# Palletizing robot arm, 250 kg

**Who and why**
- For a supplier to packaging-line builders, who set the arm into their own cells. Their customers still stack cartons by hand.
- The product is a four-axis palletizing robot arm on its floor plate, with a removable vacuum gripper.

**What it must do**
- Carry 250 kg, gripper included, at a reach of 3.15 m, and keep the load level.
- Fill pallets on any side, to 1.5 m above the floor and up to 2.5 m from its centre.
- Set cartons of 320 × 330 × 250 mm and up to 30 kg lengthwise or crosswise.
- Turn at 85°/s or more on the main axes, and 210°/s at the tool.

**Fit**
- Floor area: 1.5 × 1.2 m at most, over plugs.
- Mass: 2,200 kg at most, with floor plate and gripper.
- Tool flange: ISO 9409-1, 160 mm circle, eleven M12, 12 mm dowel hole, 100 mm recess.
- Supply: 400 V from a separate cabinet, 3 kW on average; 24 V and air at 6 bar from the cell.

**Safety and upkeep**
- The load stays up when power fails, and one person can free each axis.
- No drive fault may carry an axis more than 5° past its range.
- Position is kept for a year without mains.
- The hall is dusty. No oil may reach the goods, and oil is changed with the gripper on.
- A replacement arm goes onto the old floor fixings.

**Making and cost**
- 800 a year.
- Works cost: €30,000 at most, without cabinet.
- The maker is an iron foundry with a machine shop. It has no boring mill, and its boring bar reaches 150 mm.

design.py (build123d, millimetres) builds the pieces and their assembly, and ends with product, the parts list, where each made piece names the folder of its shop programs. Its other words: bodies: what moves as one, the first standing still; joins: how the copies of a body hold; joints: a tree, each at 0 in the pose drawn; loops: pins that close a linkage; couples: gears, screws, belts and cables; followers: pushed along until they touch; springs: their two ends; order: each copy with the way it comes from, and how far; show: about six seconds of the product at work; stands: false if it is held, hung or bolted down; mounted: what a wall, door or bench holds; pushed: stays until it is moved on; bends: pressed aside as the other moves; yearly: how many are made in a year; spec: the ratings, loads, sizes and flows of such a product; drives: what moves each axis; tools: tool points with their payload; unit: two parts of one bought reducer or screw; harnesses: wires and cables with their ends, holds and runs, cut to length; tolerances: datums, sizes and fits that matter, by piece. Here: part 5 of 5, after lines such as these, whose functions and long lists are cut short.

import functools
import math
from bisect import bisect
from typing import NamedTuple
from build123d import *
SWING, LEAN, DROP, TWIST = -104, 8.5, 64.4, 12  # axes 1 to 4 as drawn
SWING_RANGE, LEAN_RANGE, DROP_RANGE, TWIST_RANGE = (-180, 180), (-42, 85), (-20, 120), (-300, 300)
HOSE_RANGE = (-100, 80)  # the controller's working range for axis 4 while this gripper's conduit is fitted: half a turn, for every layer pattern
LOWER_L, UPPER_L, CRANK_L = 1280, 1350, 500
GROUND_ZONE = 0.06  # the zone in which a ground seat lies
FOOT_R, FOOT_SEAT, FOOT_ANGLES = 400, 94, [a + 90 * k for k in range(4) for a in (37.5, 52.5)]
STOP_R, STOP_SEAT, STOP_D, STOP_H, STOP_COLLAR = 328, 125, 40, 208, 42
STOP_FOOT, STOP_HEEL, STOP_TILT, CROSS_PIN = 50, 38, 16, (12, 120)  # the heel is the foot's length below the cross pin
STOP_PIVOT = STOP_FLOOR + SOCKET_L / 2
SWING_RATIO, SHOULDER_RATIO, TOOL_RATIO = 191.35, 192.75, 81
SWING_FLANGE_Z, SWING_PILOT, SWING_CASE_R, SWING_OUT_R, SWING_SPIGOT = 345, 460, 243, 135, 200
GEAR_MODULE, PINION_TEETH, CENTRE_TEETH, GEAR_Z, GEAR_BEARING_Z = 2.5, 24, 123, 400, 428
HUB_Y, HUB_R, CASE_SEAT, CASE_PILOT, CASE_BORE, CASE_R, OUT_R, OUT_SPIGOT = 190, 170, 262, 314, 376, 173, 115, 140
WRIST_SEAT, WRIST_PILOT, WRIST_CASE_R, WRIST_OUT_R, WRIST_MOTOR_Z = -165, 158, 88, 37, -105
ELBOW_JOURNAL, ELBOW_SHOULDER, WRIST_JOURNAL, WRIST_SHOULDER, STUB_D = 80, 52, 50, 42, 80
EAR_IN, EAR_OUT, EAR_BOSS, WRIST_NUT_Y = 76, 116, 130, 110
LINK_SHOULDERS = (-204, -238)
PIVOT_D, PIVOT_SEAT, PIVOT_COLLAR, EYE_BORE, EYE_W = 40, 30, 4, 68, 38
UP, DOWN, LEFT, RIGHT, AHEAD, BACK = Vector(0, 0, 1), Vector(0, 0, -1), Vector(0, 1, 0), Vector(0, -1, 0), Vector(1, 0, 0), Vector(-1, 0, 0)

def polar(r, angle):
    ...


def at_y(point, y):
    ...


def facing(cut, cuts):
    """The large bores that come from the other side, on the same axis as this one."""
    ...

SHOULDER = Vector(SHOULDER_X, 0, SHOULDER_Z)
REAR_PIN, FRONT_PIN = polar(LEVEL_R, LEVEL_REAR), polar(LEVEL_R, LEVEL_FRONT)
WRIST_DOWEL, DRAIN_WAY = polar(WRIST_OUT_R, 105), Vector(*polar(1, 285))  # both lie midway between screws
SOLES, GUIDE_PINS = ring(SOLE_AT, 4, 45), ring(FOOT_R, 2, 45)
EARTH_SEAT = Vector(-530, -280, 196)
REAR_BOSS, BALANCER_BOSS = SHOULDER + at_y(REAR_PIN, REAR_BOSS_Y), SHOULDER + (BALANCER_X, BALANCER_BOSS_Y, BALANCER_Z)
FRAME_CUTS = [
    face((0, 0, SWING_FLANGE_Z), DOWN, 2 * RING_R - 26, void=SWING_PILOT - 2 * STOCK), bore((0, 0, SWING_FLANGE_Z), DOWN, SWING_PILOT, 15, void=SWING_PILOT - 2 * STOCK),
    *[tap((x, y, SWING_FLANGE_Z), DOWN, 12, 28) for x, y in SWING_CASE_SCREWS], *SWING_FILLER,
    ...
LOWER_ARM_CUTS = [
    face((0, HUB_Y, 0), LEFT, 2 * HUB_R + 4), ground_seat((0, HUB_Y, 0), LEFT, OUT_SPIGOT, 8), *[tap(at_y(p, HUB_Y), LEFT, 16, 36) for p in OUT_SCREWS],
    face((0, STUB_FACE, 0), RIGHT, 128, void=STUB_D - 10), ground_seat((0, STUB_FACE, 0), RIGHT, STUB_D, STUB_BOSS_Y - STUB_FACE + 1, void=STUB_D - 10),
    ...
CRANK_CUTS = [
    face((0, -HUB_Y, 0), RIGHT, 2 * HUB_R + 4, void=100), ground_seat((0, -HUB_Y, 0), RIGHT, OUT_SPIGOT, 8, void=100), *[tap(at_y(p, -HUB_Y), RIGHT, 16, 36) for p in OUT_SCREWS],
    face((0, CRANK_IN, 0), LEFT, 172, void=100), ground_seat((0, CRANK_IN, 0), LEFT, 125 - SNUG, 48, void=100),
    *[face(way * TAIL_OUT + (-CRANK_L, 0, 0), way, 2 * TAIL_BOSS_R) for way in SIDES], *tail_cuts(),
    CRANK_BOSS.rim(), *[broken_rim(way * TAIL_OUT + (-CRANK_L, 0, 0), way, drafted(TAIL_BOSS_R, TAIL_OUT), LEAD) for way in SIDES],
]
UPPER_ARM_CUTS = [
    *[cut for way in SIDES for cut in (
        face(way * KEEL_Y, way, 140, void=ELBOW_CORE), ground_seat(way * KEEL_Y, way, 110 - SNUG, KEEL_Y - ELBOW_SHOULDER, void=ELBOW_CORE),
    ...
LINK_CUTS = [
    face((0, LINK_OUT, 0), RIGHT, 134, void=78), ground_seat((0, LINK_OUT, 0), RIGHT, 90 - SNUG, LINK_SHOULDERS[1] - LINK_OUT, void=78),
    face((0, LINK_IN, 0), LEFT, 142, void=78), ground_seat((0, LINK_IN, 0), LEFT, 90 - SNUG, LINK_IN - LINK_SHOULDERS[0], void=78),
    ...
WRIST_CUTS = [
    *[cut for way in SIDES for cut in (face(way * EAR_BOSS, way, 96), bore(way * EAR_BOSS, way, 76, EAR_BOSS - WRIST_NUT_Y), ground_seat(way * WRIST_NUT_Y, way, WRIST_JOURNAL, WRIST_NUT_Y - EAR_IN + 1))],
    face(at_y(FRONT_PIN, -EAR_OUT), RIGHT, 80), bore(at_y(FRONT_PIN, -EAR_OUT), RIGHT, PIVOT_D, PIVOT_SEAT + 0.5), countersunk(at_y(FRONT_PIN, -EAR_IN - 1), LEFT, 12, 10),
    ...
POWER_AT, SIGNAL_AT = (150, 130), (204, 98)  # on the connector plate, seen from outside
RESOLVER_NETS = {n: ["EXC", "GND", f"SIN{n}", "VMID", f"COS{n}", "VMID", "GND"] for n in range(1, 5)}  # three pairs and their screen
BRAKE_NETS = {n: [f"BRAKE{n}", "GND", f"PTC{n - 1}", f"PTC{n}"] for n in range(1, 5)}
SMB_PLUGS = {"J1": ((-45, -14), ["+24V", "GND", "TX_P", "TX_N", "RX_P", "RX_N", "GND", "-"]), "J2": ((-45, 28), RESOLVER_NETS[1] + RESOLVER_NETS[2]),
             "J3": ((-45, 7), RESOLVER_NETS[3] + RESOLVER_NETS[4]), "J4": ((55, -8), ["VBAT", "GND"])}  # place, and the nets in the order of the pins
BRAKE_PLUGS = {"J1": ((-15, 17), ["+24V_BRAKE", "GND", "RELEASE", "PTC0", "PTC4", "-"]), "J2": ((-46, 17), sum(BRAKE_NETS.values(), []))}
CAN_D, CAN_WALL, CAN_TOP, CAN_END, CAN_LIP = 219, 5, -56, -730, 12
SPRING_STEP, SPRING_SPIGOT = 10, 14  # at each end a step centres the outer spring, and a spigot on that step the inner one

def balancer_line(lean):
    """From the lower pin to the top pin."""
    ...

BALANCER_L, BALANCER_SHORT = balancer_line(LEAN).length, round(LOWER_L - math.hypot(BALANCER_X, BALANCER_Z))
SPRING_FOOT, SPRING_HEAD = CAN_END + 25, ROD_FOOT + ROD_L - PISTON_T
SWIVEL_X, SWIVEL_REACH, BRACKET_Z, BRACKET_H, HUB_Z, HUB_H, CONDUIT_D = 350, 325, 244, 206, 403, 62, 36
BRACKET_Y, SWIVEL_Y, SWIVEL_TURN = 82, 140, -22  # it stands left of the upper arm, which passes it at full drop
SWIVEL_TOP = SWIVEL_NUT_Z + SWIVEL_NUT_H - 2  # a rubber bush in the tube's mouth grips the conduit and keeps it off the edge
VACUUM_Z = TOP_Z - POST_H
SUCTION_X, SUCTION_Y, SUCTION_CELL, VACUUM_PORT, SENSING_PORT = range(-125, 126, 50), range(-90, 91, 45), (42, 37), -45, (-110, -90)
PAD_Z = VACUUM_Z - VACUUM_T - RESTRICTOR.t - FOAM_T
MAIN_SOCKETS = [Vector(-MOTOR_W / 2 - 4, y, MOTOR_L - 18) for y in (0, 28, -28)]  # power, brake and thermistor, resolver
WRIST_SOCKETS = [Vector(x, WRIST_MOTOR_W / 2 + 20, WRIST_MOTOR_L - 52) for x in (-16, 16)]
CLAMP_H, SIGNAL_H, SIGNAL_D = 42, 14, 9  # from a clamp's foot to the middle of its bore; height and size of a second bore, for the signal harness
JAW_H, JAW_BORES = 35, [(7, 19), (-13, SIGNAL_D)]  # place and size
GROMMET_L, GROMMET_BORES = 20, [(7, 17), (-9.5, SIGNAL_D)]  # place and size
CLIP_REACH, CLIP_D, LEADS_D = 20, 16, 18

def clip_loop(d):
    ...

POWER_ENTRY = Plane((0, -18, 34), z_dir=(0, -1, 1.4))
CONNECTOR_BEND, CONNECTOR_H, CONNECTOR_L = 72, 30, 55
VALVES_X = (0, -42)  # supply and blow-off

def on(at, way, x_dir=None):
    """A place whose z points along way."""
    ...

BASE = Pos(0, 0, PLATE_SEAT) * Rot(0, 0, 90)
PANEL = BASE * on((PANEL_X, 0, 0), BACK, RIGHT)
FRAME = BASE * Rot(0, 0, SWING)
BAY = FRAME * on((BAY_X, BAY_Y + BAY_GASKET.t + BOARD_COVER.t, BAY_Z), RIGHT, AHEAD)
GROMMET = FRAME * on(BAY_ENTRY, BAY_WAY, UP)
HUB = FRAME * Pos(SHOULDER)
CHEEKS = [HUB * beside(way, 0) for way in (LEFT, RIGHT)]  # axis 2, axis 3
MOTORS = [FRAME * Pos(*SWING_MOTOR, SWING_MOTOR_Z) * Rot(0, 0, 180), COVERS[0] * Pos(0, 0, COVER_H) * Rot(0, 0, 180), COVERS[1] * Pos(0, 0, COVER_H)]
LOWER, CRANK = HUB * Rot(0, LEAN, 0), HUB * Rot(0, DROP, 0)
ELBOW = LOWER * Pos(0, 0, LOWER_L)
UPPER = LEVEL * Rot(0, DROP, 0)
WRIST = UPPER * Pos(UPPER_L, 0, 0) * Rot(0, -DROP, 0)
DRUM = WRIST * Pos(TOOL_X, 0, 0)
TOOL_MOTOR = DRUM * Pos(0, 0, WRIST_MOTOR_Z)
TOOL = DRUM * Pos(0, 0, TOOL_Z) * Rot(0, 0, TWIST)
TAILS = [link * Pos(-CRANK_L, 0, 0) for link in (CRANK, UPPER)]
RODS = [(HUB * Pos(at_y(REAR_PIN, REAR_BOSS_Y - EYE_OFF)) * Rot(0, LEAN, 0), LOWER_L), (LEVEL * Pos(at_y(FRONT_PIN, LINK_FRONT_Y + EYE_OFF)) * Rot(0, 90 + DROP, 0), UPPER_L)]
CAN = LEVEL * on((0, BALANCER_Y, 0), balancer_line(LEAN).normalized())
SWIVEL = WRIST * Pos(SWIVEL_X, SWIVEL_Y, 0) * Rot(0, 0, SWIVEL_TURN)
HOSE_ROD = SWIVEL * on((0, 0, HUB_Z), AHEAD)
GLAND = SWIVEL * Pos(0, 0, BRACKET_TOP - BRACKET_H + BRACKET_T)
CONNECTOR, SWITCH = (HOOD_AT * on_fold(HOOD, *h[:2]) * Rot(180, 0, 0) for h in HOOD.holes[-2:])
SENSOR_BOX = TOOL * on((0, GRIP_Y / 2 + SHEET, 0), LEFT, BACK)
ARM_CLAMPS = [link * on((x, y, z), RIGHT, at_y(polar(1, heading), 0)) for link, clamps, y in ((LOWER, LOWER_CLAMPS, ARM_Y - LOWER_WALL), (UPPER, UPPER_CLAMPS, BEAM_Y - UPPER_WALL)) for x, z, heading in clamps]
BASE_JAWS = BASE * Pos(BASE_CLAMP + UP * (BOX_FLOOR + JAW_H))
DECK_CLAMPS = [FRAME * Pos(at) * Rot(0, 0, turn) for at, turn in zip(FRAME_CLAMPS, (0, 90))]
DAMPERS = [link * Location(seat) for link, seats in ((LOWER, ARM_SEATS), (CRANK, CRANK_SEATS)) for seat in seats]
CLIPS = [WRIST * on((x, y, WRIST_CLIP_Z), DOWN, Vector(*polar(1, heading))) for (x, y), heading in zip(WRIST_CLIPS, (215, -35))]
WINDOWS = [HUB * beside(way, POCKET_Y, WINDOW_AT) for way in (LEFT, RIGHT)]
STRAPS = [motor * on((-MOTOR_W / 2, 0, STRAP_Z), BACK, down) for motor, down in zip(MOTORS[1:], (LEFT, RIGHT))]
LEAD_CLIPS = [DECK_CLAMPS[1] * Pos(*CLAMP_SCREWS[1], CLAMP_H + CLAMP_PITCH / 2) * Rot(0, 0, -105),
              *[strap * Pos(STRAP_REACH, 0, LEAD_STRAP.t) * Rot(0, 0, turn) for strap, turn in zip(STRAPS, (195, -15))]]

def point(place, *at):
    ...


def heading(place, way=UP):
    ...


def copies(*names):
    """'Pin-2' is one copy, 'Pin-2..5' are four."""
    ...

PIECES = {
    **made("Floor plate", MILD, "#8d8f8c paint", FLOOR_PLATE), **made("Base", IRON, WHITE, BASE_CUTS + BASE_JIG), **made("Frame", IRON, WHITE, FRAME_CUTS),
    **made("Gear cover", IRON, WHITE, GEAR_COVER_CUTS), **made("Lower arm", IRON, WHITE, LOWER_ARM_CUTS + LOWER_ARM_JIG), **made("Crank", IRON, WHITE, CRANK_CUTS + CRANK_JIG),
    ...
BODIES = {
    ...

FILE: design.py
    "wrist": copies("Wrist housing-1", "Wrist bearing inner ring-1..2", "Wrist journal-1..2", "Wrist nut-1..2", "Wrist tie rod-1", "Tie rod nut-1..2", "Wrist cap-1..2", "Wrist reducer case-1",
                    "Wrist case screw-1..12", "Wrist motor stator-1", "Wrist motor brake-1", "Wrist motor resolver-1", "Wrist motor O-ring-1", "Wrist motor cover-1", "Wrist cover screw-1..4",
                    "Wrist motor screw-1..4", "Wrist cable clip-1..2", "Plate screw-25..26", "Hose bracket-1", "Carrier screw-1..2", "Swivel tube-1", "Swivel nut-1", "Conduit gland-1",
                    "Gland nut-1", "Wrist case O-ring-1", "Oil plug-5", "Pivot pin-4", "Pivot bearing inner ring-4", "Pivot nut-4", "Ear pin screw-1", "Wrist spacer-1", "Bracket post-1",
                    "Conduit bush-1", "Wrist motor gasket-1", "Bush retainer-1", "Retainer screw-1..4"),
    "hose arm": copies("Swivel hub-1", "Swivel bush-1..2", "Swivel arm-1", "Swivel tab-1", "Hose rod-1", "Hose rod nut-1..3", "Hose ring-1"),
    "tool rotor": copies("Wrist motor rotor-1", "Wrist pinion-1", "Wrist pinion screw-1"),
    "tool": copies("Tool flange-1", "Wrist reducer carrier-1", "Flange screw-1..6", "Adapter plate-1", "Tool dowel-1", "Gripper hood-1", "Gripper top plate-1", "Gripper screw-1..6",
                   "Gripper post-1..2", "Bracket screw-1..4", "Vacuum plate-1", "Post screw-1..4", "Suction pad-1", "Gripper side-1..2", "Side screw-1..16", "Vacuum ejector-1",
                   "Gripper connector-1", "Connector nut-1", "Vacuum switch-1", "Switch nut-1", "Ejector O-ring-1", "Carton sensor-1", "Carton-1",
                   "Flange dowel-1", "Centring boss-1", "Hanger screw-1..4", "Restrictor sheet-1", "Sensing fitting-1", "Flange O-ring-1", "Flange cap-1", "Taper plug-3"),
}


def joins(kind, *pairs):
    """Each pair is two lists of copies, joined one to one, or all to one."""
    return [[a, b, kind] for first, second in pairs for a, b in zip(copies(first), copies(second) * len(copies(first)))]

JOINS = [
    *joins("press", ("Cable pipe-1", "Base-1"), ("Stop sleeve-1", "Base-1"), ("Pipe seal-1", "Frame-1"), ("Crank shaft-1", "Lower arm-1"),
           ("Crank bearing outer ring-1..2", "Crank-1"), ("Crank bearing inner ring-1..2", "Crank shaft-1"), ("Parallel rod bearing outer ring-1..2", "Parallel rod-1"),
           ("Parallel rod seal-1..2", "Parallel rod-1"), ("Elbow bearing outer ring-1..2", "Upper arm-1"), ("Elbow seal-1..2", "Upper arm-1"),
           ("Parallel rod inner seal-1..2", "Parallel rod-1"), ("Wrist bearing outer ring-1..2", "Upper arm-1"),
           ("Wrist seal-1..2", "Upper arm-1"), ("Wrist inner seal-1..2", "Upper arm-1"), ("Wrist cap-1..2", "Wrist housing-1"),
           ("Link bearing outer ring-1..2", "Triangular link-1"), ("Link bearing inner ring-1..2", "Link journal-1"), ("Link seal-1", "Triangular link-1"), ("Link cap-1", "Triangular link-1"),
           ("Pivot pin-1", "Frame-1"), ("Pivot pin-2..3", "Triangular link-1"), ("Pivot pin-4", "Wrist housing-1"), ("Pivot pin-5", "Frame-1"),
           ("Pivot bearing outer ring-1..4", "Rod eye-1..4"), ("Pivot bearing outer ring-5", "Balancer eye-1"), ("Pivot bearing outer ring-6", "Balancer ear-1"),
           ("Tip bush-1", "Guide tube-1"), ("Rod bush-1", "Piston rod-1"), ("Crank seal-1", "Crank-1"), ("Swivel bearing-1", "Rod plug-1"),
           ("Swing pinion-1", "Main motor rotor-1"), ("Shoulder pinion-1..2", "Main motor rotor-2..3"), ("Wrist pinion-1", "Wrist motor rotor-1"),
           ("Centre gear bearing outer ring-1", "Frame-1"), ("Centre gear bearing inner ring-1", "Swing centre gear-1"),
           ("Tool dowel-1", "Adapter plate-1"), ("Centring boss-1", "Adapter plate-1"), ("Flange dowel-1", "Tool flange-1"), ("Hub dowel-1", "Lower arm-1"), ("Hub dowel-2", "Crank-1"),
           ("Guide pin-1", "Floor plate-1"), ("Diamond pin-1", "Floor plate-1"), ("Cross pin-1", "Base-1"), ("Bay grommet-1", "Frame-1"), ("Bay plug-1..5", "Frame-1"), ("Conduit bush-1", "Swivel tube-1"),
           ("Cable guide-1", "Cable pipe-1"), ("Window grommet-1..2", "Frame-1"), ("Flange cap-1", "Tool flange-1"), ("Swivel bush-1..2", "Swivel hub-1")),
    *joins("snap", ("Button cap-1..4", "Board cover-1"), ("Snap ring-1", "Balancer end wall-1")),
    *joins("weld", ("Rod eye-1..2", "Lower levelling tube-1"), ("Rod eye-3..4", "Upper levelling tube-1"), ("Balancer ear-1", "Balancer top wall-1"), ("Guide tube-1", "Balancer top wall-1"),
           ("Balancer top wall-1", "Balancer can-1"), ("Balancer end wall-1", "Balancer can-1"), ("Piston-1", "Piston rod-1"), ("Swivel tube-1", "Hose bracket-1"),
           ("Swivel arm-1", "Swivel hub-1"), ("Swivel tab-1", "Swivel arm-1"), ("Bracket post-1", "Hose bracket-1")),
    *joins("glue", ("Restrictor sheet-1", "Vacuum plate-1"), ("Suction pad-1", "Restrictor sheet-1")),
    # screwed on with medium thread lock, which a spanner undoes
    *joins("glue", ("Pivot nut-1..5", "Pivot pin-1..5"), ("Pivot nut-6", "Balancer journal-1"), ("Rod plug-1", "Piston rod-1"), ("Swivel nut-1", "Swivel tube-1"),
           ("Wrist nut-1..2", "Wrist journal-1..2"), ("Elbow ring nut-1", "Link journal-1"), ("Elbow ring nut-2", "Balancer journal-1"), ("Crank shaft nut-1", "Crank shaft-1")),
]

ACROSS = heading(FRAME, LEFT)


def hinge(name, fixed, moves, place, axis=ACROSS, **more):
    return {"name": name, "type": "hinge", "on": fixed, "moves": moves, "at": point(place), "axis": list(axis), **more}


def from_drawn(limits, drawn_at):
    return [round(v - drawn_at, 3) for v in limits]


JOINTS = [
    hinge("axis 1", "base", "frame", BASE * Pos(0, 0, SWING_FLANGE_Z), UP, range=from_drawn(SWING_RANGE, SWING)),
    hinge("axis 2", "frame", "lower arm", HUB, range=from_drawn(LEAN_RANGE, LEAN), after={"axis 3": 20 - DROP}),  # the arms stay 20 to 160 degrees apart
    hinge("axis 3", "frame", "crank", HUB, range=from_drawn(DROP_RANGE, DROP), after={"axis 2": 50 - LEAN}),
    hinge("elbow", "lower arm", "upper arm", ELBOW),
    hinge("crank pin", "crank", "parallel rod", TAILS[0]),
    hinge("link pivot", "lower arm", "triangular link", ELBOW * Pos(0, sum(LINK_SHOULDERS) / 2, 0)),
    hinge("lower rod pin", "frame", "lower levelling rod", RODS[0][0]),
    hinge("upper rod pin", "triangular link", "upper levelling rod", RODS[1][0]),
    hinge("wrist pivot", "upper arm", "wrist", WRIST),
    hinge("axis 4", "wrist", "tool", DRUM * Pos(0, 0, WRIST_SEAT), UP, range=from_drawn(TWIST_RANGE, TWIST)),
    hinge("balancer pivot", "lower arm", "balancer can", CAN),
    {"name": "balancer stroke", "type": "slide", "on": "balancer can", "moves": "balancer piston", "at": point(CAN, 0, 0, CAN_END), "axis": heading(CAN, DOWN),
     "range": from_drawn((BALANCER_SHORT - 1, balancer_line(LEAN_RANGE[1]).length + 1), BALANCER_L)},
    hinge("axis 1 rotor", "frame", "swing rotor", MOTORS[0], UP),
    hinge("axis 1 centre gear", "frame", "centre gear", BASE * Pos(0, 0, GEAR_Z), UP),
    hinge("axis 2 rotor", "frame", "lower arm rotor", MOTORS[1]),
    hinge("axis 3 rotor", "frame", "crank rotor", MOTORS[2]),
    hinge("axis 4 rotor", "wrist", "tool rotor", TOOL_MOTOR, UP),
    hinge("hose swivel", "wrist", "hose arm", SWIVEL * Pos(0, 0, HUB_Z), UP, range=from_drawn((-75, 120), SWIVEL_TURN), holds_by="load"),  # it has no stop: the hose drags it along
    hinge("stop pin tilt", "base", "stop pin", BASE * Pos(0, STOP_R, STOP_PIVOT), heading(BASE, LEFT), range=[-STOP_TILT, STOP_TILT], holds_by=["Stop sleeve-1", "Stop pin-1"]),
]


def put(names, way=None, travel=60):
    step = {"put": [n for name in names.split(", ") for n in ([name] if name[0] == "@" else copies(name))]}
    return step if way is None else {**step, "from": heading(way) if isinstance(way, Location) else list(way), "travel": travel}


def group(name, *steps):
    return {"group": name, "steps": list(steps)}


TO_LEFT, TO_RIGHT = ACROSS, heading(FRAME, RIGHT)
OUTWARD = {1: TO_RIGHT, 2: TO_LEFT}
CAN_UP, CAN_DOWN = heading(CAN), heading(CAN, DOWN)


def motor_steps(n, pinion):
    out = heading(MOTORS[n - 1])
    return [group(f"motor {n}", put(f"Main motor stator-{n}, Main motor rotor-{n}"), put(f"Main motor brake-{n}", out, 70), put(f"Main motor resolver-{n}", out, 40),
                  put(f"Motor O-ring-{n}", heading(MOTORS[n - 1], DOWN)), put(pinion, heading(MOTORS[n - 1], DOWN)), put(f"Pinion screw-{n}", heading(MOTORS[n - 1], DOWN), 100)),
            put(f"@motor {n}", out, 130), put(f"Motor screw-{4 * n - 3}..{4 * n}", out, 260), put(f"Motor gasket-{n}", out, 40), put(f"Motor cover-{n}", out, 40),
            put(f"Motor cover screw-{8 * n - 7}..{8 * n}", out, 50)]


def shoulder_steps(n):
    out = heading(CHEEKS[n - 1])
    return [group(f"reducer {n}", put(f"Shoulder reducer case-{n}, Shoulder reducer carrier-{n}"),
                  put(f"Carrier O-ring-{n}, Outer carrier O-ring-{n}, Shoulder case O-ring-{n}", heading(CHEEKS[n - 1], DOWN), 90)),
            put(f"@reducer {n}", out, 140), put(f"Shoulder case screw-{16 * n - 15}..{16 * n}", out, 80), put(f"Shoulder carrier screw-{12 * n - 11}..{12 * n}", out, 160),
            group(f"gear cover {n}", put(f"Gear cover-{n}"), put(f"Gear cover O-ring-{n}", heading(CHEEKS[n - 1], DOWN)), put(f"Oil plug-{2 * n - 1}..{2 * n}, Drain coupling-{n}", out)),
            put(f"@gear cover {n}", out), put(f"Gear cover screw-{16 * n - 15}..{16 * n}", out), *motor_steps(n + 1, f"Shoulder pinion-{n}"),
            put(f"Lead strap-{n}", STRAPS[n - 1], 30), put(f"Strap screw-{2 * n - 1}..{2 * n}", STRAPS[n - 1], 30)]


def deck_step(names, aside=0):
    """Onto the frame's deck from behind, under the arm and past the motor."""
    return {**put(names), "path": [list(UP * 90), *[list(Vector(TO_RIGHT) * aside)] * (aside > 0), list(Vector(heading(FRAME, BACK)) * 900)]}


def lead_steps(n):
    """They close round a shoulder motor's leads, once these are laid."""
    return [put(f"Window grommet-{n}", heading(WINDOWS[n - 1], DOWN), 90), put(f"Lead clip-{n + 1}", STRAPS[n - 1], 30), put(f"Lead clip screw-{n}", STRAPS[n - 1], 30)]


def damper_steps(*numbers):
    return [put(names, DAMPERS[n - 1]) for n in numbers for names in (f"Stop damper-{n}", f"Damper screw-{2 * n - 1}..{2 * n}")]


def rod_steps(n, tube):
    place = RODS[n - 1][0]
    return group(f"levelling rod {n}", put(tube), put(f"Rod eye-{2 * n - 1}", heading(place, DOWN)), put(f"Rod eye-{2 * n}", place),
                 *[put(f"Pivot bearing outer ring-{k}, Pivot bearing inner ring-{k}", TO_RIGHT) for k in (2 * n - 1, 2 * n)])


ORDER = [
    put("Floor plate-1"), put("Guide pin-1, Diamond pin-1", UP),
    group("base", put("Base-1"), put("Pipe O-ring-1", UP), put("Cable pipe-1", UP), put("Stop socket-1", UP, 130), put("Stop sleeve-1", UP), put("Stop pin-1", UP, 150),
          put("Cross pin-1", heading(BASE, LEFT), 130), put("Taper plug-1", heading(BASE, AHEAD), 30), put("Earth screw-1", UP)),
    group("swing reducer", put("Swing reducer case-1, Swing reducer carrier-1, Swing centre gear-1"), put("Swing case O-ring-1", UP, 110)),
    group("turntable", put("Frame-1"), put("Centre gear bearing outer ring-1, Centre gear bearing inner ring-1", DOWN, 200),
          put("@swing reducer", DOWN, 160), put("Swing case screw-1..24", DOWN, 150), put("Taper plug-2", UP, 30),
          put("Swing O-ring-1", DOWN), put("@base", DOWN, 280), put("Swing carrier screw-1..16", DOWN, 290), put("Bottom plate-1", DOWN), put("Plate screw-15..18", DOWN)),
    put("@turntable", UP), put("Pipe seal-1", UP), put("Cable guide-1", UP, 290),
    *[{"put": [f"Floor {piece}-{n}"], "path": [[0, 0, 140], list(Vector(heading(BASE, LEFT if a < 180 else RIGHT)) * 300)]} for n, a in enumerate(FOOT_ANGLES, 1) for piece in ("washer", "bolt")],
    put("Pivot pin-1", TO_RIGHT), put("Rear pin screw-1", TO_LEFT, 130), put("Pivot pin-5", TO_LEFT), put("Bay plug-1..5", TO_LEFT, 100), put("Bay grommet-1", heading(GROMMET, DOWN), 100),
    *motor_steps(1, "Swing pinion-1"),
    group("crank", put("Crank-1"), *[put(f"Crank bearing outer ring-{n}, Crank bearing inner ring-{n}", TO_LEFT) for n in (2, 1)], put("Crank seal-1", TO_LEFT),
          *damper_steps(5, 6)),
    group("lower arm", put("Lower arm-1"), put("Crank shaft-1", TO_RIGHT, 90),
          {"put": ["Crank shaft nut-1"], "path": [list(Vector(TO_LEFT) * 40), list(Vector(heading(LOWER, DOWN)) * 250)]}, *damper_steps(1, 2, 3, 4),
          {"put": copies("Arm cable clamp-1..2"), "path": [list(Vector(TO_RIGHT) * 85), list(Vector(heading(LOWER, BACK)) * 200)]}, put("Clamp screw-1..4", TO_LEFT),
          put("@crank", TO_RIGHT)),
    put("@lower arm", heading(FRAME, at_y(polar(1, 40), 0)), 1000), put("Hub dowel-1", TO_LEFT, 140), put("Hub dowel-2", TO_RIGHT, 140),
    *shoulder_steps(1), *shoulder_steps(2), put("Balancer pin screw-1", TO_RIGHT, 45),
    group("upper arm", put("Upper arm-1"), put("Gauge cover-1", UPPER), put("Gauge cover screw-1..2", UPPER),
          put("Elbow spacer-1", TO_RIGHT, 150), *[put(f"Wrist inner seal-{n}", OUTWARD[n]) for n in (1, 2)], put("Wrist spacer-1", TO_RIGHT, 130),
          *[put(f"{joint} {part}", OUTWARD[n]) for joint in ("Elbow", "Wrist") for n in (1, 2) for part in (f"bearing outer ring-{n}, {joint} bearing inner ring-{n}", f"seal-{n}")],
          {"put": ["Arm cable clamp-3"], "path": [list(Vector(TO_RIGHT) * 30), list(Vector(heading(UPPER, (172, 0, -18))) * 173), list(Vector(TO_RIGHT) * 130)]},
          {"put": ["Arm cable clamp-4"], "path": [list(Vector(TO_RIGHT) * 31), list(Vector(heading(UPPER, (130, 0, -30))) * 140), list(Vector(heading(UPPER)) * 130)]},
          put("Clamp screw-5..8", TO_LEFT)),
    put("@upper arm", heading(UPPER), 400), put("Link journal-1", TO_RIGHT, 110), put("Balancer journal-1", TO_LEFT, 110), put("Elbow tie bolt-1", TO_RIGHT, 440),
    put("Elbow ring nut-1", TO_RIGHT, 140), put("Elbow ring nut-2", TO_LEFT, 170),
    group("parallel rod", put("Parallel rod-1"), *[put(f"Parallel rod bearing outer ring-{n}, Parallel rod bearing inner ring-{n}", TO_RIGHT) for n in (1, 2)],
          put("Parallel rod seal-1..2", TO_RIGHT), put("Parallel rod inner seal-1..2", TO_LEFT),  # the seals hold the spacers until the pins come
          put("Parallel rod spacer-1, Parallel rod spacer-3", TO_RIGHT), put("Parallel rod spacer-2, Parallel rod spacer-4", TO_LEFT)),
    put("@parallel rod", heading(CRANK, BACK), 200), put("Parallel rod pin-1..2", TO_RIGHT, 160), put("Pin screw-1..2", TO_RIGHT, 30),
    group("wrist motor", put("Wrist motor stator-1, Wrist motor rotor-1"), put("Wrist motor brake-1", UP), put("Wrist motor resolver-1", UP), put("Wrist motor O-ring-1", DOWN), put("Wrist pinion-1", DOWN),
          put("Wrist pinion screw-1", DOWN)),
    group("wrist reducer", put("Wrist reducer case-1, Wrist reducer carrier-1"), put("Wrist case O-ring-1", UP, 30), put("Flange O-ring-1", DOWN, 30)),
    group("tool flange", put("Tool flange-1"), put("Flange dowel-1", UP), put("Flange cap-1", DOWN), put("Taper plug-3", heading(TOOL, DRAIN_WAY), 30)),
    group("wrist", put("Wrist housing-1"), put("Pivot pin-4", TO_RIGHT), put("Ear pin screw-1", TO_LEFT), put("Oil plug-5", TO_LEFT, 30), put("@wrist reducer", DOWN), put("Wrist case screw-1..12", DOWN, 70),
          put("@tool flange", DOWN), put("Flange screw-1..6", DOWN), put("@wrist motor", UP, 80), put("Wrist motor screw-1..4", UP, 170), put("Wrist motor gasket-1", UP, 30), put("Wrist motor cover-1", UP, 30),
          put("Wrist cover screw-1..4", UP, 40), put("Wrist cable clip-1..2", DOWN), put("Plate screw-25..26", DOWN)),
    put("@wrist", heading(UPPER, AHEAD), 200), *[put(copy, OUTWARD[n], 100) for n in (1, 2) for copy in (f"Wrist journal-{n}", f"Wrist nut-{n}")], put("Wrist tie rod-1", TO_RIGHT, 250),
    *[put(f"{piece}-{n}", OUTWARD[n]) for piece in ("Tie rod nut", "Wrist cap") for n in (1, 2)],
    group("triangular link", put("Triangular link-1"), put("Link bearing outer ring-1, Link bearing inner ring-1", TO_LEFT), put("Link seal-1", TO_LEFT),
          put("Link bearing outer ring-2, Link bearing inner ring-2", TO_RIGHT), put("Pivot pin-2", TO_RIGHT), put("Rear pin screw-2", TO_LEFT),
          put("Pivot pin-3", TO_LEFT), put("Pivot washer-1", TO_RIGHT), put("Pivot screw-1", TO_RIGHT)),
    rod_steps(2, "Upper levelling tube-1"), put("@levelling rod 2", TO_RIGHT, 70), put("Pivot nut-4", TO_RIGHT, 30),
    put("@triangular link", TO_RIGHT, 120), put("Ring nut-1", TO_RIGHT), put("Link cap-1", TO_RIGHT), put("Pivot nut-3", TO_LEFT, 30),
    rod_steps(1, "Lower levelling tube-1"), put("@levelling rod 1", TO_RIGHT, 70), put("Pivot nut-1..2", TO_RIGHT, 30),
    group("rod eye", put("Rod plug-1"), put("Swivel bearing-1", CAN_UP), put("Eye spacer-1", CAN_DOWN), put("Balancer eye-1", CAN_DOWN), put("Eye screw-1", CAN_UP),
          put("Pivot bearing outer ring-5, Pivot bearing inner ring-5", TO_LEFT)),
    group("piston", put("Piston rod-1"), put("Piston-1", CAN_UP)),
    group("guide", put("Guide tube-1"), put("Tip bush-1", CAN_DOWN), put("@piston", CAN_DOWN, 640), put("Rod bush-1", CAN_UP, 90), put("Balancer top wall-1", CAN_UP)),
    group("balancer", put("@guide"), put("Balancer ear-1", CAN_UP), put("Balancer can-1", CAN_DOWN, 900), put("Outer spring-1", CAN_DOWN, 900), put("Inner spring-1", CAN_DOWN, 900),
          put("Balancer end wall-1", CAN_DOWN, 250), put("Guide ring-1", CAN_DOWN, 250), put("Snap ring-1", CAN_DOWN, 250), put("@rod eye", CAN_DOWN, 80),
          put("Pivot bearing outer ring-6, Pivot bearing inner ring-6", TO_LEFT), put("Jack screw-1..2", CAN_UP)),
    put("@balancer", TO_LEFT, 70), put("Pivot nut-5..6", TO_LEFT, 30),
    group("hose arm", put("Swivel hub-1"), put("Swivel arm-1", HOSE_ROD), put("Swivel tab-1", HOSE_ROD), put("Swivel bush-1", DOWN), put("Swivel bush-2", UP),
          put("Hose rod-1", HOSE_ROD, 70), put("Hose rod nut-1", heading(HOSE_ROD, DOWN)), put("Hose rod nut-2", HOSE_ROD, 100), put("Hose rod nut-3", HOSE_ROD), put("Hose ring-1", HOSE_ROD)),
    group("hose carrier", put("Hose bracket-1"), put("Bracket post-1", TO_RIGHT), put("Swivel tube-1", UP), put("@hose arm", UP, 90), put("Swivel nut-1", UP), put("Conduit bush-1", UP),
          put("Bush retainer-1", UP), put("Retainer screw-1..4", UP), put("Conduit gland-1", UP, 30), put("Gland nut-1", DOWN, 30)),
    put("@hose carrier", TO_LEFT), put("Carrier screw-1..2", TO_LEFT, 200),
    put("Base cable clamp-1", UP, 200), put("Base cable clamp-2", UP, 200), put("Base clamp screw-1..2", UP, 200),
    deck_step("Frame cable clamp-1"), deck_step("Frame clamp screw-1..2"), *[deck_step(names, 110) for names in ("Branch cable clamp-1", "Lead clip-1", "Branch clamp screw-1..2")],
    *lead_steps(1), *lead_steps(2),
    group("adapter", put("Adapter plate-1"), put("Tool dowel-1, Centring boss-1", UP)), put("@adapter", DOWN), put("Gripper screw-1..6", DOWN),
    group("vacuum plate", put("Vacuum plate-1"), put("Restrictor sheet-1", DOWN), put("Suction pad-1", DOWN), put("Ejector O-ring-1, Sensing fitting-1", UP), put("Vacuum ejector-1", UP),
          put("Side screw-13..16", UP)),
    group("gripper", put("Gripper top plate-1"), put("Gripper post-1..2", DOWN), put("Bracket screw-1..4", UP), put("Gripper hood-1", UP, 170),
          put("Gripper connector-1", CONNECTOR, 30), put("Connector nut-1", heading(CONNECTOR, DOWN), 20), put("Vacuum switch-1", SWITCH, 40), put("Switch nut-1", heading(SWITCH, DOWN), 36),
          put("@vacuum plate", DOWN, 100), put("Post screw-1..4", DOWN), put("Gripper side-1", heading(TOOL, RIGHT)), put("Side screw-1..6", heading(TOOL, RIGHT)),
          put("Gripper side-2", heading(TOOL, LEFT)), put("Carton sensor-1", heading(TOOL, LEFT)), put("Side screw-7..12", heading(TOOL, LEFT))),
    put("@gripper", DOWN), put("Hanger screw-1..4", UP, 35),
    group("board cover", put("Board cover-1"), put("Button cap-1..4", TO_LEFT), put("Standoff-1..10", BAY), put("Measurement board-1, Brake release board-1, Backup battery-1", BAY), put("Board screw-1..12", BAY),
          put("Bay gasket-1", BAY)),
    put("@board cover", TO_LEFT, 70), put("Plate screw-19..24", TO_LEFT),
    group("connector plate", put("Connector plate-1"), put("Power socket-1, Signal socket-1, Blanking plate-1", PANEL), put("Signal socket nut-1", heading(PANEL, DOWN)), put("Panel screw-1..8", PANEL),
          put("Panel nut-1..8", heading(PANEL, DOWN))),
    put("@connector plate", PANEL), put("Plate screw-7..14", PANEL), put("Base cover-1", UP), put("Plate screw-1..6", UP), put("Power plug-1, Signal plug-1", PANEL),
    {"put": ["Power lever-1"], "path": [[0, 0, 30], list(Vector(heading(PANEL)) * 130)]}, put("Carton-1", DOWN),
]


# ---------------------------------------------------------------- wiring
# The controller stands in a cabinet of its own. Its stop button and guard chain open two contactors ahead of the drives and drop RELEASE.
# Rails: 3 x 400 V from one drive for each motor (20 A for axes 1 to 3, 3.5 A for axis 4, and 2.5 times that for under a second), on power contacts 1 to 16;
#        every fourth of these is that motor's earth; the connector's frame (17) takes the screens and the wire to the base's earth screw; the cabinet fuses every rail;
#        24 V 0.5 A for the measurement board, on signal contacts 1 and 2; 24 V 4 A for the brakes, on signal contacts 8 to 10, of which 8 is live
#        only while the service key is turned; 7.2 V from the backup battery to measurement board J4; 24 V 0.5 A and air at 6 bar from the user's cell, for the gripper.
# Motors: four PTFE wires each (200 C) from the power socket through axis 1; from the frame's clamp on they are jacketed and screened. On the motor's M23 plug (5 + PE),
#        U is on 1, V on 2, W on 6 and the earth on the leading contact, 3; on axis 4's M17 plug (7 + PE), the phases are on 1 to 3 and the earth on 8. The shells take the screens.
# Brakes and thermistors: brake release board J2 to the motor's 4-pin M12 plug (axis 4: contacts 4 to 7 of its M17 motor plug, through a two-hole seal);
#        the thermistor loop returns on signal contacts 11 and 12.
# Resolvers: three screened twisted pairs from the motor's 8-pin M12 plug to measurement board J2 (axes 1, 2) and J3 (axes 3, 4); J1 reports to the signal socket over RS-422.
# Gripper: the user cable works the ejector's supply and blow-off valves, and reads the vacuum switch and the carton sensor.
#        The M8 plugs follow IEC 61076-2-104: supply on 1, 0 V on 3, output or coil on 4.
# Axis 1 twists a rise of 0.5 m by 360 degrees a metre. Only loose fine-stranded wires, which bear three times that, the air hose and two 5 mm screened torsion cables
#        pass it; they are clamped with the axis at zero.
COLOURS = ["brown", "blue", "white", "green", "yellow", "grey", "black"]
PHASES = {n: [f"U{n}", f"V{n}", f"W{n}", "PE"] for n in range(1, 5)}
PHASE_COLOURS = ["brown", "black", "grey", "green-yellow"]
GRIPPER_NETS = ["+24V_USER", "0V_USER", "VALVE", "BLOW_OFF", "VACUUM", "CARTON"]
AIR_HOSE = {"kind": "blue PU air hose", "d": 8}
CONDUIT_SEAT = CONNECTOR * on((0, 0, CONNECTOR_H), at_y(polar(1, 90 - CONNECTOR_BEND), 0))


def end(copy, by, place, at, out, **more):
    return {**({"on": copy} if copy else {}), "by": by, "at": point(place, *at), "out": heading(place, out), **more}


def hold(by, place, at, along=AHEAD, **more):
    return {**({"by": by} if by else {}), "at": point(place, *at), "along": heading(place, along), **more}


def via(place, *points):
    return [point(place, *p) for p in points]


def cable(kind, d, start, first, finish, pins, nets, amps, colours=COLOURS):
    """Its cores lie in a row from pin `first` at its start, and on these pins at its finish. PE and PTC carry no load."""
    return {"kind": kind, "d": d, "from": start, "to": finish, "cores": [[net, str(first + k), str(pins[k]), colours[k], 0.01 if net[0] == "P" else amps] for k, net in enumerate(nets)]}


def loose_wires(size, start, first, finish, last, nets, amps, colours=COLOURS):
    """They lie in a row at both ends."""
    return [[net, f"{start}.{first + k}", f"{finish}.{last + k}", f"{size} mm2 {colours[k]} PTFE flex 600 V", 0.01 if net[0] == "P" else amps] for k, net in enumerate(nets)]


def motor_wires(n):
    size, _, amps = MOTOR_LEADS[n]
    return loose_wires(size, "power", 4 * n - 3, "jackets", 4 * n - 3, PHASES[n], amps, PHASE_COLOURS)


def motor_cables(n):
    size, d, amps = MOTOR_LEADS[n]
    pins, brake_end = ((1, 2, 3, 8), ("motor 4", range(4, 8))) if n == 4 else ((1, 2, 6, 3), (f"brake {n}", IN_A_ROW))
    return [cable(f"4x{size} screened grey PTFE robot cable 600 V", d, "jackets", 4 * n - 3, f"motor {n}", pins, PHASES[n], amps, PHASE_COLOURS),
            cable("4x0.25 grey robot cable", 4.8, "brakes", 4 * n - 3, *brake_end, BRAKE_NETS[n], 1),
            cable(PAIRS, 5, "resolvers 1 2" if n < 3 else "resolvers 3 4", 8 - 7 * (n % 2), f"resolver {n}", IN_A_ROW, RESOLVER_NETS[n], 0.05)]


def user_lines(start, finish):
    return [cable("6x0.14 screened robot cable", 5, start, 1, finish, IN_A_ROW, GRIPPER_NETS, 0.3), {**AIR_HOSE, "from": start, "to": finish}]


IN_A_ROW, JACKETS_END = range(1, 9), 16  # the motor cables' jackets end so far behind the middle of the frame's clamp
MOTOR_LEADS = {n: (0.75, 6.9, 3.5) if n == 4 else (4, 11.9, 20) for n in range(1, 5)}  # mm2, diameter of the jacket, amps
PAIRS = "6x0.14 screened twisted-pair grey robot cable with drain wire"
MOTOR_PLUGS = list(zip(("motor", "brake", "resolver"), ("M23 6", "M12 4", "M12 8"), MAIN_SOCKETS))
ROBOT_HARNESS = {
    "name": "Robot", "after": "Carrier screw-1",
    "ends": {
        "power": end("Connector plate-1", "heavy-duty 17", PANEL, (*POWER_AT, -11), DOWN, drawn="Power socket-1", amps=40),
        "earth": end("Earth screw-1", "ring M6", BASE, EARTH_SEAT, (-1, 1, 0)),
        "user": end(None, "open", Pos(), (-42, -805, 10), (-0.5, 0.3, 1)),
        "jackets": hold("strip", DECK_CLAMPS[0], (-JACKETS_END, 0, CLAMP_H), body="frame"),
        **{name: {"board": board, "ref": ref, "keyed": "label"} for name, board, ref in (
            ("resolvers 1 2", "Measurement board-1", "J2"), ("resolvers 3 4", "Measurement board-1", "J3"), ("brakes", "Brake release board-1", "J2"))},
        **{f"{name} {n}": end(f"Main motor stator-{n}", by, place, at, BACK, exit=list(DOWN)) for n, place in enumerate(MOTORS, 1) for name, by, at in MOTOR_PLUGS},
        **{f"{name} 4": end("Wrist motor stator-1", by, TOOL_MOTOR, at, DOWN, exit=ACROSS, fitted_in_place=True) for name, by, at in zip(("motor", "resolver"), ("M17 8", "M12 8"), WRIST_SOCKETS)},
        "coupling": end("Conduit gland-1", "M23 6", GLAND, (0, 0, -12), DOWN, fitted_in_place=True),
    },
    "holds": {
        "base": hold("Base cable clamp-2", BASE_JAWS, (0, JAW_BORES[0][0], 0), after="Base clamp screw-1"),
        "frame 1": hold("Frame cable clamp-1", DECK_CLAMPS[0], (0, 0, CLAMP_H), after="Frame clamp screw-1"),
        "frame 2": hold("Branch cable clamp-1", DECK_CLAMPS[1], (0, 0, CLAMP_H), after="Branch clamp screw-1"),
        "bay": hold("Bay grommet-1", GROMMET, (GROMMET_BORES[0][0], 0, 7), UP),
        **{f"window {n + 1}": hold(f"Window grommet-{n}", place, (0, 0, 4), UP, after=f"Window grommet-{n}") for n, place in enumerate(WINDOWS, 1)},
        "fork 1": hold("Lead clip-1", LEAD_CLIPS[0], clip_loop(LEADS_D), after="Branch clamp screw-1"),
        **{f"fork {n}": hold(f"Lead clip-{n}", LEAD_CLIPS[n - 1], clip_loop(LEADS_D), after=f"Lead clip screw-{n - 1}") for n in (2, 3)},
        **{f"arm {n}": hold(f"Arm cable clamp-{n}", place, (0, 0, CLAMP_H)) for n, place in enumerate(ARM_CLAMPS, 1)},
        **{f"clip {n}": hold(f"Wrist cable clip-{n}", place, clip_loop(CLIP_D)) for n, place in enumerate(CLIPS, 1)},
        "fork 4": hold(None, WRIST, (235, 180, -135), (0.6, 0.1, 1)),
    },
    "runs": [
        {"via": ["power", 260, "base"], "cover": "ties"}, ["power", 245, "earth"],
        {"via": ["user", 405, *via(BASE, (-710, 115, 105)), "base"], "cover": "blue sleeve"},
        ["base", 1140, *via(BASE, (-330, 0, 85), (-150, 0, 50), (-10, 0, 180), (-10, 0, 450)), *via(FRAME, (70, 0, 545)), "jackets", JACKETS_END, "frame 1"],
        {"via": ["frame 1", 185, *via(FRAME, (122, 35, 528)), "frame 2", 145, "bay"], "cover": "ties"},
        *[["bay", 225, name] for name in ("resolvers 1 2", "resolvers 3 4")], {"via": ["bay", 260, *via(FRAME, (-60, 305, 600)), "brakes"], "cover": "ties"},
        {"via": ["frame 1", 530, *via(FRAME, (275, 55, 555), (215, 130, 565)), "fork 1"], "cover": "grey sleeve"},
        *[{"via": ["frame 1", 340, *via(FRAME, (278, s * 100, 535)), f"window {n}", 365, *via(FRAME, (240, s * 470, 565)), f"fork {n}"], "cover": "grey sleeve"} for n, s in ((2, 1), (3, -1))],
        *[[f"fork {n}", length, f"{name} {n}"] for n, lengths in enumerate(((190, 200, 205), (126, 105, 165), (126, 165, 105)), 1) for (name, *_), length in zip(MOTOR_PLUGS, lengths)],
        ["fork 4", 140, "motor 4"], ["fork 4", 155, "resolver 4"],
        {"via": ["frame 1", 878, *via(FRAME, (310, 0, 600), (310, 20, 815)), *via(LOWER, (100, 55, 300)), "arm 1", 305, "arm 2",
                 960, *via(LOWER, (70, 30, 1050)), *via(UPPER, (150, 0, -20), (240, 10, 150)), "arm 3", 800, *via(UPPER, (750, 20, 130)), "arm 4"], "cover": "braid"},
        {"via": ["arm 4", 495, *via(WRIST, (-55, 12, 20), (-25, 5, -115)), "clip 1", 210, *via(WRIST, (165, 120, -165)), "fork 4"], "cover": "spiral"},
        {"via": ["arm 4", 482, *via(WRIST, (-60, -8, 20), (-28, -5, -118)), "clip 2",
                 645, *via(WRIST, (180, -100, -155), (280, -124, -152), (372, -55, -135), (380, 75, -60)), "coupling"], "cover": "blue spiral"},
    ],
    "wires": [["PE", "power.17", "earth.1", "6 mm2 green-yellow"], *[w for n in range(1, 5) for w in motor_wires(n)]],
    "cables": [*[c for n in range(1, 5) for c in motor_cables(n)], *user_lines("user", "coupling")],
}
SIGNAL_HARNESS = {
    "name": "Signal", "after": "Carrier screw-1",
    "ends": {"signal": end("Connector plate-1", "M23 12", PANEL, (*SIGNAL_AT, -9), DOWN, drawn="Signal socket-1"),
             **{name: {"board": board, "ref": "J1", "fitted_in_place": True} for name, board in (("link", "Measurement board-1"), ("brake supply", "Brake release board-1"))}},
    "holds": {"base": hold("Base cable clamp-2", BASE_JAWS, (0, JAW_BORES[1][0], 0), after="Base clamp screw-1"),
              "frame": hold("Branch cable clamp-1", DECK_CLAMPS[1], (0, 0, SIGNAL_H), after="Branch clamp screw-1"),
              "bay": hold("Bay grommet-1", GROMMET, (GROMMET_BORES[1][0], 0, 7), UP)},
    "runs": [{"via": ["signal", 280, "base"], "cover": "ties"},
             {"via": ["base", 1080, *via(BASE, (-340, -15, 72), (-130, 20, 55), (10, 25, 180), (20, 20, 440)), *via(FRAME, (75, 50, 502)), "frame", 150, "bay"], "cover": "braid"},
             ["bay", 220, "link"], {"via": ["bay", 255, *via(FRAME, (-25, 312, 570), (-65, 305, 635)), "brake supply"], "cover": "sleeve"}],
    "wires": loose_wires(0.75, "signal", 8, "brake supply", 1, BRAKE_PLUGS["J1"][1][:5], 3.6),
    "cables": [cable(PAIRS, 5, "signal", 1, "link", IN_A_ROW, SMB_PLUGS["J1"][1][:7], 0.3)],
}
WRIST_LOOP = {
    "name": "Wrist loop", "after": "Hanger screw-1",
    "ends": {"coupling": end("Hose bracket-1", "M23 6", GLAND, (0, 0, 4), UP, drawn="Conduit gland-1", fitted_in_place=True),
             "gripper": end("Gripper hood-1", "M23 6", CONDUIT_SEAT, (0, 0, 0), UP, drawn="Gripper connector-1", fitted_in_place=True)},
    "holds": {"swivel": hold("Conduit bush-1", SWIVEL, (0, 0, SWIVEL_TOP - 11), UP)},
    "runs": [{"via": ["coupling", 312, "swivel", 1480, *via(SWIVEL, (SWIVEL_REACH / 2, 0, 625), (SWIVEL_REACH - 21, 0, 490), (SWIVEL_REACH - 4, 0, HUB_Z), (SWIVEL_REACH - 12, 0, 300)),
                      *via(WRIST, (638, 28, -60), (592, 50, -285)), "gripper"], "cover": "conduit 25"}],
    "cables": user_lines("coupling", "gripper"),
}


def floor_cable(name, by, place, length, stub, **kind):
    """A ready-made cable to the controller, as far as the floor duct."""
    return {"name": f"{name} cable", "runs": [{"via": ["robot", length, "duct"], "cover": "white sleeve"}], "cables": [{**kind, "from": "robot", "to": "duct"}],
            "ends": {"robot": end(f"{name} socket-1", by[0], PANEL * place, (0, 0, 0), UP, drawn=f"{name} plug-1", amps=by[1]), "duct": end(None, "open", Pos(), stub, (0.8, 0.7, 0.05))}}


BATTERY_LEAD = {
    "name": "Battery lead", "after": "Board screw-1",
    "ends": {"battery": end("Backup battery-1", "lead", BAY, (55, 0, 33), RIGHT), "board": {"board": "Measurement board-1", "ref": "J4"}},
    "runs": [["battery", 65, "board"]], "wires": [["VBAT", "battery.1", "board.1", "AWG24 red", 0.02], ["GND", "battery.2", "board.2", "AWG24 black", 0.02]],
}
M8_COLOURS = {"1": "brown", "3": "blue", "4": "black"}
GRIPPER_LEADS = {
    "name": "Gripper", "after": "Carton sensor-1",
    "ends": {"connector": end("Gripper connector-1", "lead", CONNECTOR, (0, 7, -12), DOWN),
             **{name: end("Vacuum ejector-1", "M8 3", TOOL, (x, 22, VACUUM_Z + 66), LEFT, keyed="label") for name, x in zip(("valve", "blow-off"), VALVES_X)},
             "switch": end("Vacuum switch-1", "M8 3", SWITCH, (0, 6, -24), DOWN, keyed="label"), "sensor": end("Carton sensor-1", "M8 3", SENSOR_BOX, (-10, VACUUM_Z + 90, 30), AHEAD, keyed="label")},
    "runs": [["connector", 200, *via(TOOL, (70, 55, -95), (30, 90, -96)), "valve"], ["connector", 250, *via(TOOL, (60, 70, -75), (-5, 105, -85)), "blow-off"],
             ["connector", 260, *via(TOOL, (50, -45, -100), (-30, -50, -110)), "switch"], ["connector", 340, *via(TOOL, (40, 40, -60), (-55, 110, -65), (-60, 173, -70)), "sensor"]],
    "cables": [{"kind": "3x0.14 cable", "d": 3.5, "from": "connector", "to": to, "cores": [[GRIPPER_NETS[k], str(k + 1), pin, M8_COLOURS[pin], 0.1] for k, pin in cores]} for to, cores in (
        ("valve", ((2, "4"), (1, "3"))), ("blow-off", ((3, "4"), (1, "3"))), ("switch", ((0, "1"), (4, "4"), (1, "3"))), ("sensor", ((0, "1"), (5, "4"), (1, "3"))))],
}
EJECTOR_HOSE = {
    "name": "Ejector hose", "after": "Post screw-1",
    "ends": {"connector": end("Gripper connector-1", "fitting", CONNECTOR, (0, -8, -12), DOWN), "ejector": end("Vacuum ejector-1", "fitting", TOOL, (20, 0, VACUUM_Z + 62), AHEAD)},
    "runs": [["connector", 120, "ejector"]], "cables": [{**AIR_HOSE, "from": "connector", "to": "ejector"}],
}
SENSING_HOSE = {
    "name": "Sensing hose", "after": "Post screw-1",
    "ends": {"plate": end("Sensing fitting-1", "fitting", TOOL, (*SENSING_PORT, VACUUM_Z + 16.7), UP), "switch": end("Vacuum switch-1", "fitting", SWITCH, (0, -8, -30), DOWN)},
    "runs": [["plate", 150, "switch"]], "cables": [{**AIR_HOSE, "d": 4, "from": "plate", "to": "switch"}],
}
HARNESSES = [ROBOT_HARNESS, SIGNAL_HARNESS, WRIST_LOOP, BATTERY_LEAD, GRIPPER_LEADS, EJECTOR_HOSE, SENSING_HOSE,
             floor_cable("Power", ("heavy-duty 17", 40), Pos(*POWER_AT, 29) * Location(POWER_ENTRY.offset(50)), 320, (45, -1060, 13), kind="17x4 screened motor cable 600 V", d=22.7, amps=20),
             floor_cable("Signal", ("M23 12", 8), Pos(*SIGNAL_AT, 82), 370, (75, -1075, 7), kind="12x0.75 screened twisted-pair cable", d=10.7, amps=3.6)]


def pose(swing, lean, drop, twist, seconds):
    return {"move": {"axis 1": swing - SWING, "axis 2": lean - LEAN, "axis 3": round(drop - DROP, 3), "axis 4": twist - TWIST, "hose swivel": round(0.6 * (twist - TWIST))}, "seconds": seconds}


def in_line(cuts, *datums):
    """The seats of a pivot are finished in one holding: the parallel rod's forks are bored in one pass, and the others are ground."""
    seats = [{"at": point(Pos(c.at - c.way * c.depth / 2 + AHEAD * c.d / 2)), "size": "H7", **({"position": GROUND_ZONE} if c.ground else {})} for c in cuts if facing(c, cuts)]
    return {**({"datums": [point(Pos(at)) for at in datums]} if datums else {}), "features": seats}

TOLERANCES = {
    # the holes for the guide pins come from matched jigs
    **{piece: {"features": [{"at": point(Pos(x, y, 12)), "size": "H7", "position": 0.1} for x, y in GUIDE_PINS]} for piece in ("Floor plate", "Base")},
    "Frame": in_line(FRAME_CUTS, SHOULDER + (0, -CASE_SEAT, CASE_PILOT / 2 + 5), SHOULDER + (0, 10 - CASE_SEAT, CASE_PILOT / 2), REAR_BOSS + (0, 10, PIVOT_D / 2)),
    "Wrist housing": in_line(WRIST_CUTS, (0, -WRIST_NUT_Y, WRIST_JOURNAL / 2 + 5), (0, 10 - WRIST_NUT_Y, WRIST_JOURNAL / 2), at_y(FRONT_PIN, -EAR_OUT) + (0, 10, PIVOT_D / 2)),
    "Lower arm": in_line(LOWER_ARM_CUTS), "Crank": in_line(CRANK_CUTS), "Upper arm": in_line(UPPER_ARM_CUTS), "Triangular link": in_line(LINK_CUTS),
}

product = {
    "name": "Four-axis palletizing robot arm, 250 kg at 3.15 m, with vacuum gripper",
    "yearly": 800,
    "pieces": PIECES,
    "bodies": BODIES,
    "joins": JOINS,
    "joints": JOINTS,
    "loops": [{"between": pair, "at": point(place), "axis": ACROSS} for pair, place in (
        (["parallel rod", "upper arm"], TAILS[1]), (["lower levelling rod", "triangular link"], RODS[0][0] * Pos(0, 0, LOWER_L)),
        (["upper levelling rod", "wrist"], RODS[1][0] * Pos(0, 0, UPPER_L)), (["balancer piston", "frame"], CAN * Pos(0, 0, -BALANCER_L)))],
    "couples": [{"follows": follows, "drive": drive, "ratio": ratio, "between": between, "unit": True} for follows, drive, ratio, between in (
        ("axis 1 centre gear", "axis 1", SWING_RATIO * PINION_TEETH / CENTRE_TEETH, ["Swing centre gear-1", "Swing reducer carrier-1"]),
        ("axis 1 rotor", "axis 1 centre gear", -CENTRE_TEETH / PINION_TEETH, ["Swing pinion-1", "Swing centre gear-1"]),
        ("axis 2 rotor", "axis 2", SHOULDER_RATIO, ["Shoulder pinion-1", "Shoulder reducer carrier-1"]),
        ("axis 3 rotor", "axis 3", SHOULDER_RATIO, ["Shoulder pinion-2", "Shoulder reducer carrier-2"]),
        ("axis 4 rotor", "axis 4", TOOL_RATIO, ["Wrist pinion-1", "Wrist reducer carrier-1"]))],
    "followers": [{"joint": "stop pin tilt", "between": ["Stop pin-1", "Frame-1"], "pushed": True}],  # the pin leans over, so the frame makes a full turn
    "bends": [["Stop sleeve-1", "Stop pin-1"]],
    "springs": [{"copy": spring, "from": ["balancer can", point(CAN, 0, 0, SPRING_FOOT + step)], "to": ["balancer piston", point(CAN, 0, 0, SPRING_HEAD - step)]}
                for spring, step in (("Outer spring-1", 0), ("Inner spring-1", SPRING_STEP))],
    # Through the parallelograms, weight and payload ask 4,200 N m of axis 3 and 8,200 of axis 2, of which the balancer leaves 4,500 at most.
    # The peaks bring axis 1 to full speed in 0.7 s, and axes 2 and 3 in 0.35 s.
    "drives": [{"joint": "axis 1", "by": ["Main motor stator-1", "Main motor rotor-1"], "rated": 4900, "peak": 11000, "speed": 95, "brake": True},
               {"joint": "axis 2", "by": ["Main motor stator-2", "Main motor rotor-2"], "rated": 4900, "peak": 12000, "speed": 95, "brake": True},
               {"joint": "axis 3", "by": ["Main motor stator-3", "Main motor rotor-3"], "rated": 4900, "peak": 12000, "speed": 95, "brake": True},
               {"joint": "axis 4", "by": ["Wrist motor stator-1", "Wrist motor rotor-1"], "rated": 410, "peak": 1000, "speed": 240, "brake": True}],
    "tools": [{"on": "Tool flange-1", "at": point(TOOL), "payload_kg": 250}],  # gripper included; this one's pad holds 2,770 N at 0.6 bar, twice what 40 kg asks at full speed
    "harnesses": HARNESSES,
    "order": ORDER,
    "show": [pose(SWING, 0, 20, TWIST, 1.2), pose(-20, 28, 8, -45, 1.2), pose(101, 12, 22, HOSE_RANGE[1], 1.6), pose(101, 20, 58, HOSE_RANGE[1], 1.1),
             pose(101, 5, 25, HOSE_RANGE[1], 0.9), pose(SWING, 0, 25, TWIST, 2.4), pose(SWING, LEAN, DROP, TWIST, 1.1)],
    "tolerances": TOLERANCES,
    "stands": False,
    "mounted": ["Floor plate-1"],
    # 1,650 kg of robot, with 165 kg of floor plate and 25 kg of gripper by estimate
    "spec": {"grams": 1840000, "volts": 400, "watts": 3000, "mates": [["Tool flange-1", "PCD 160"]],
             "flows": [{"of": "air", "bar": 0.6, "in": point(TOOL, -25, 0, PAD_Z + 5), "out": point(TOOL, VACUUM_PORT, 0, VACUUM_Z + 10), "bore": 1}]},
}
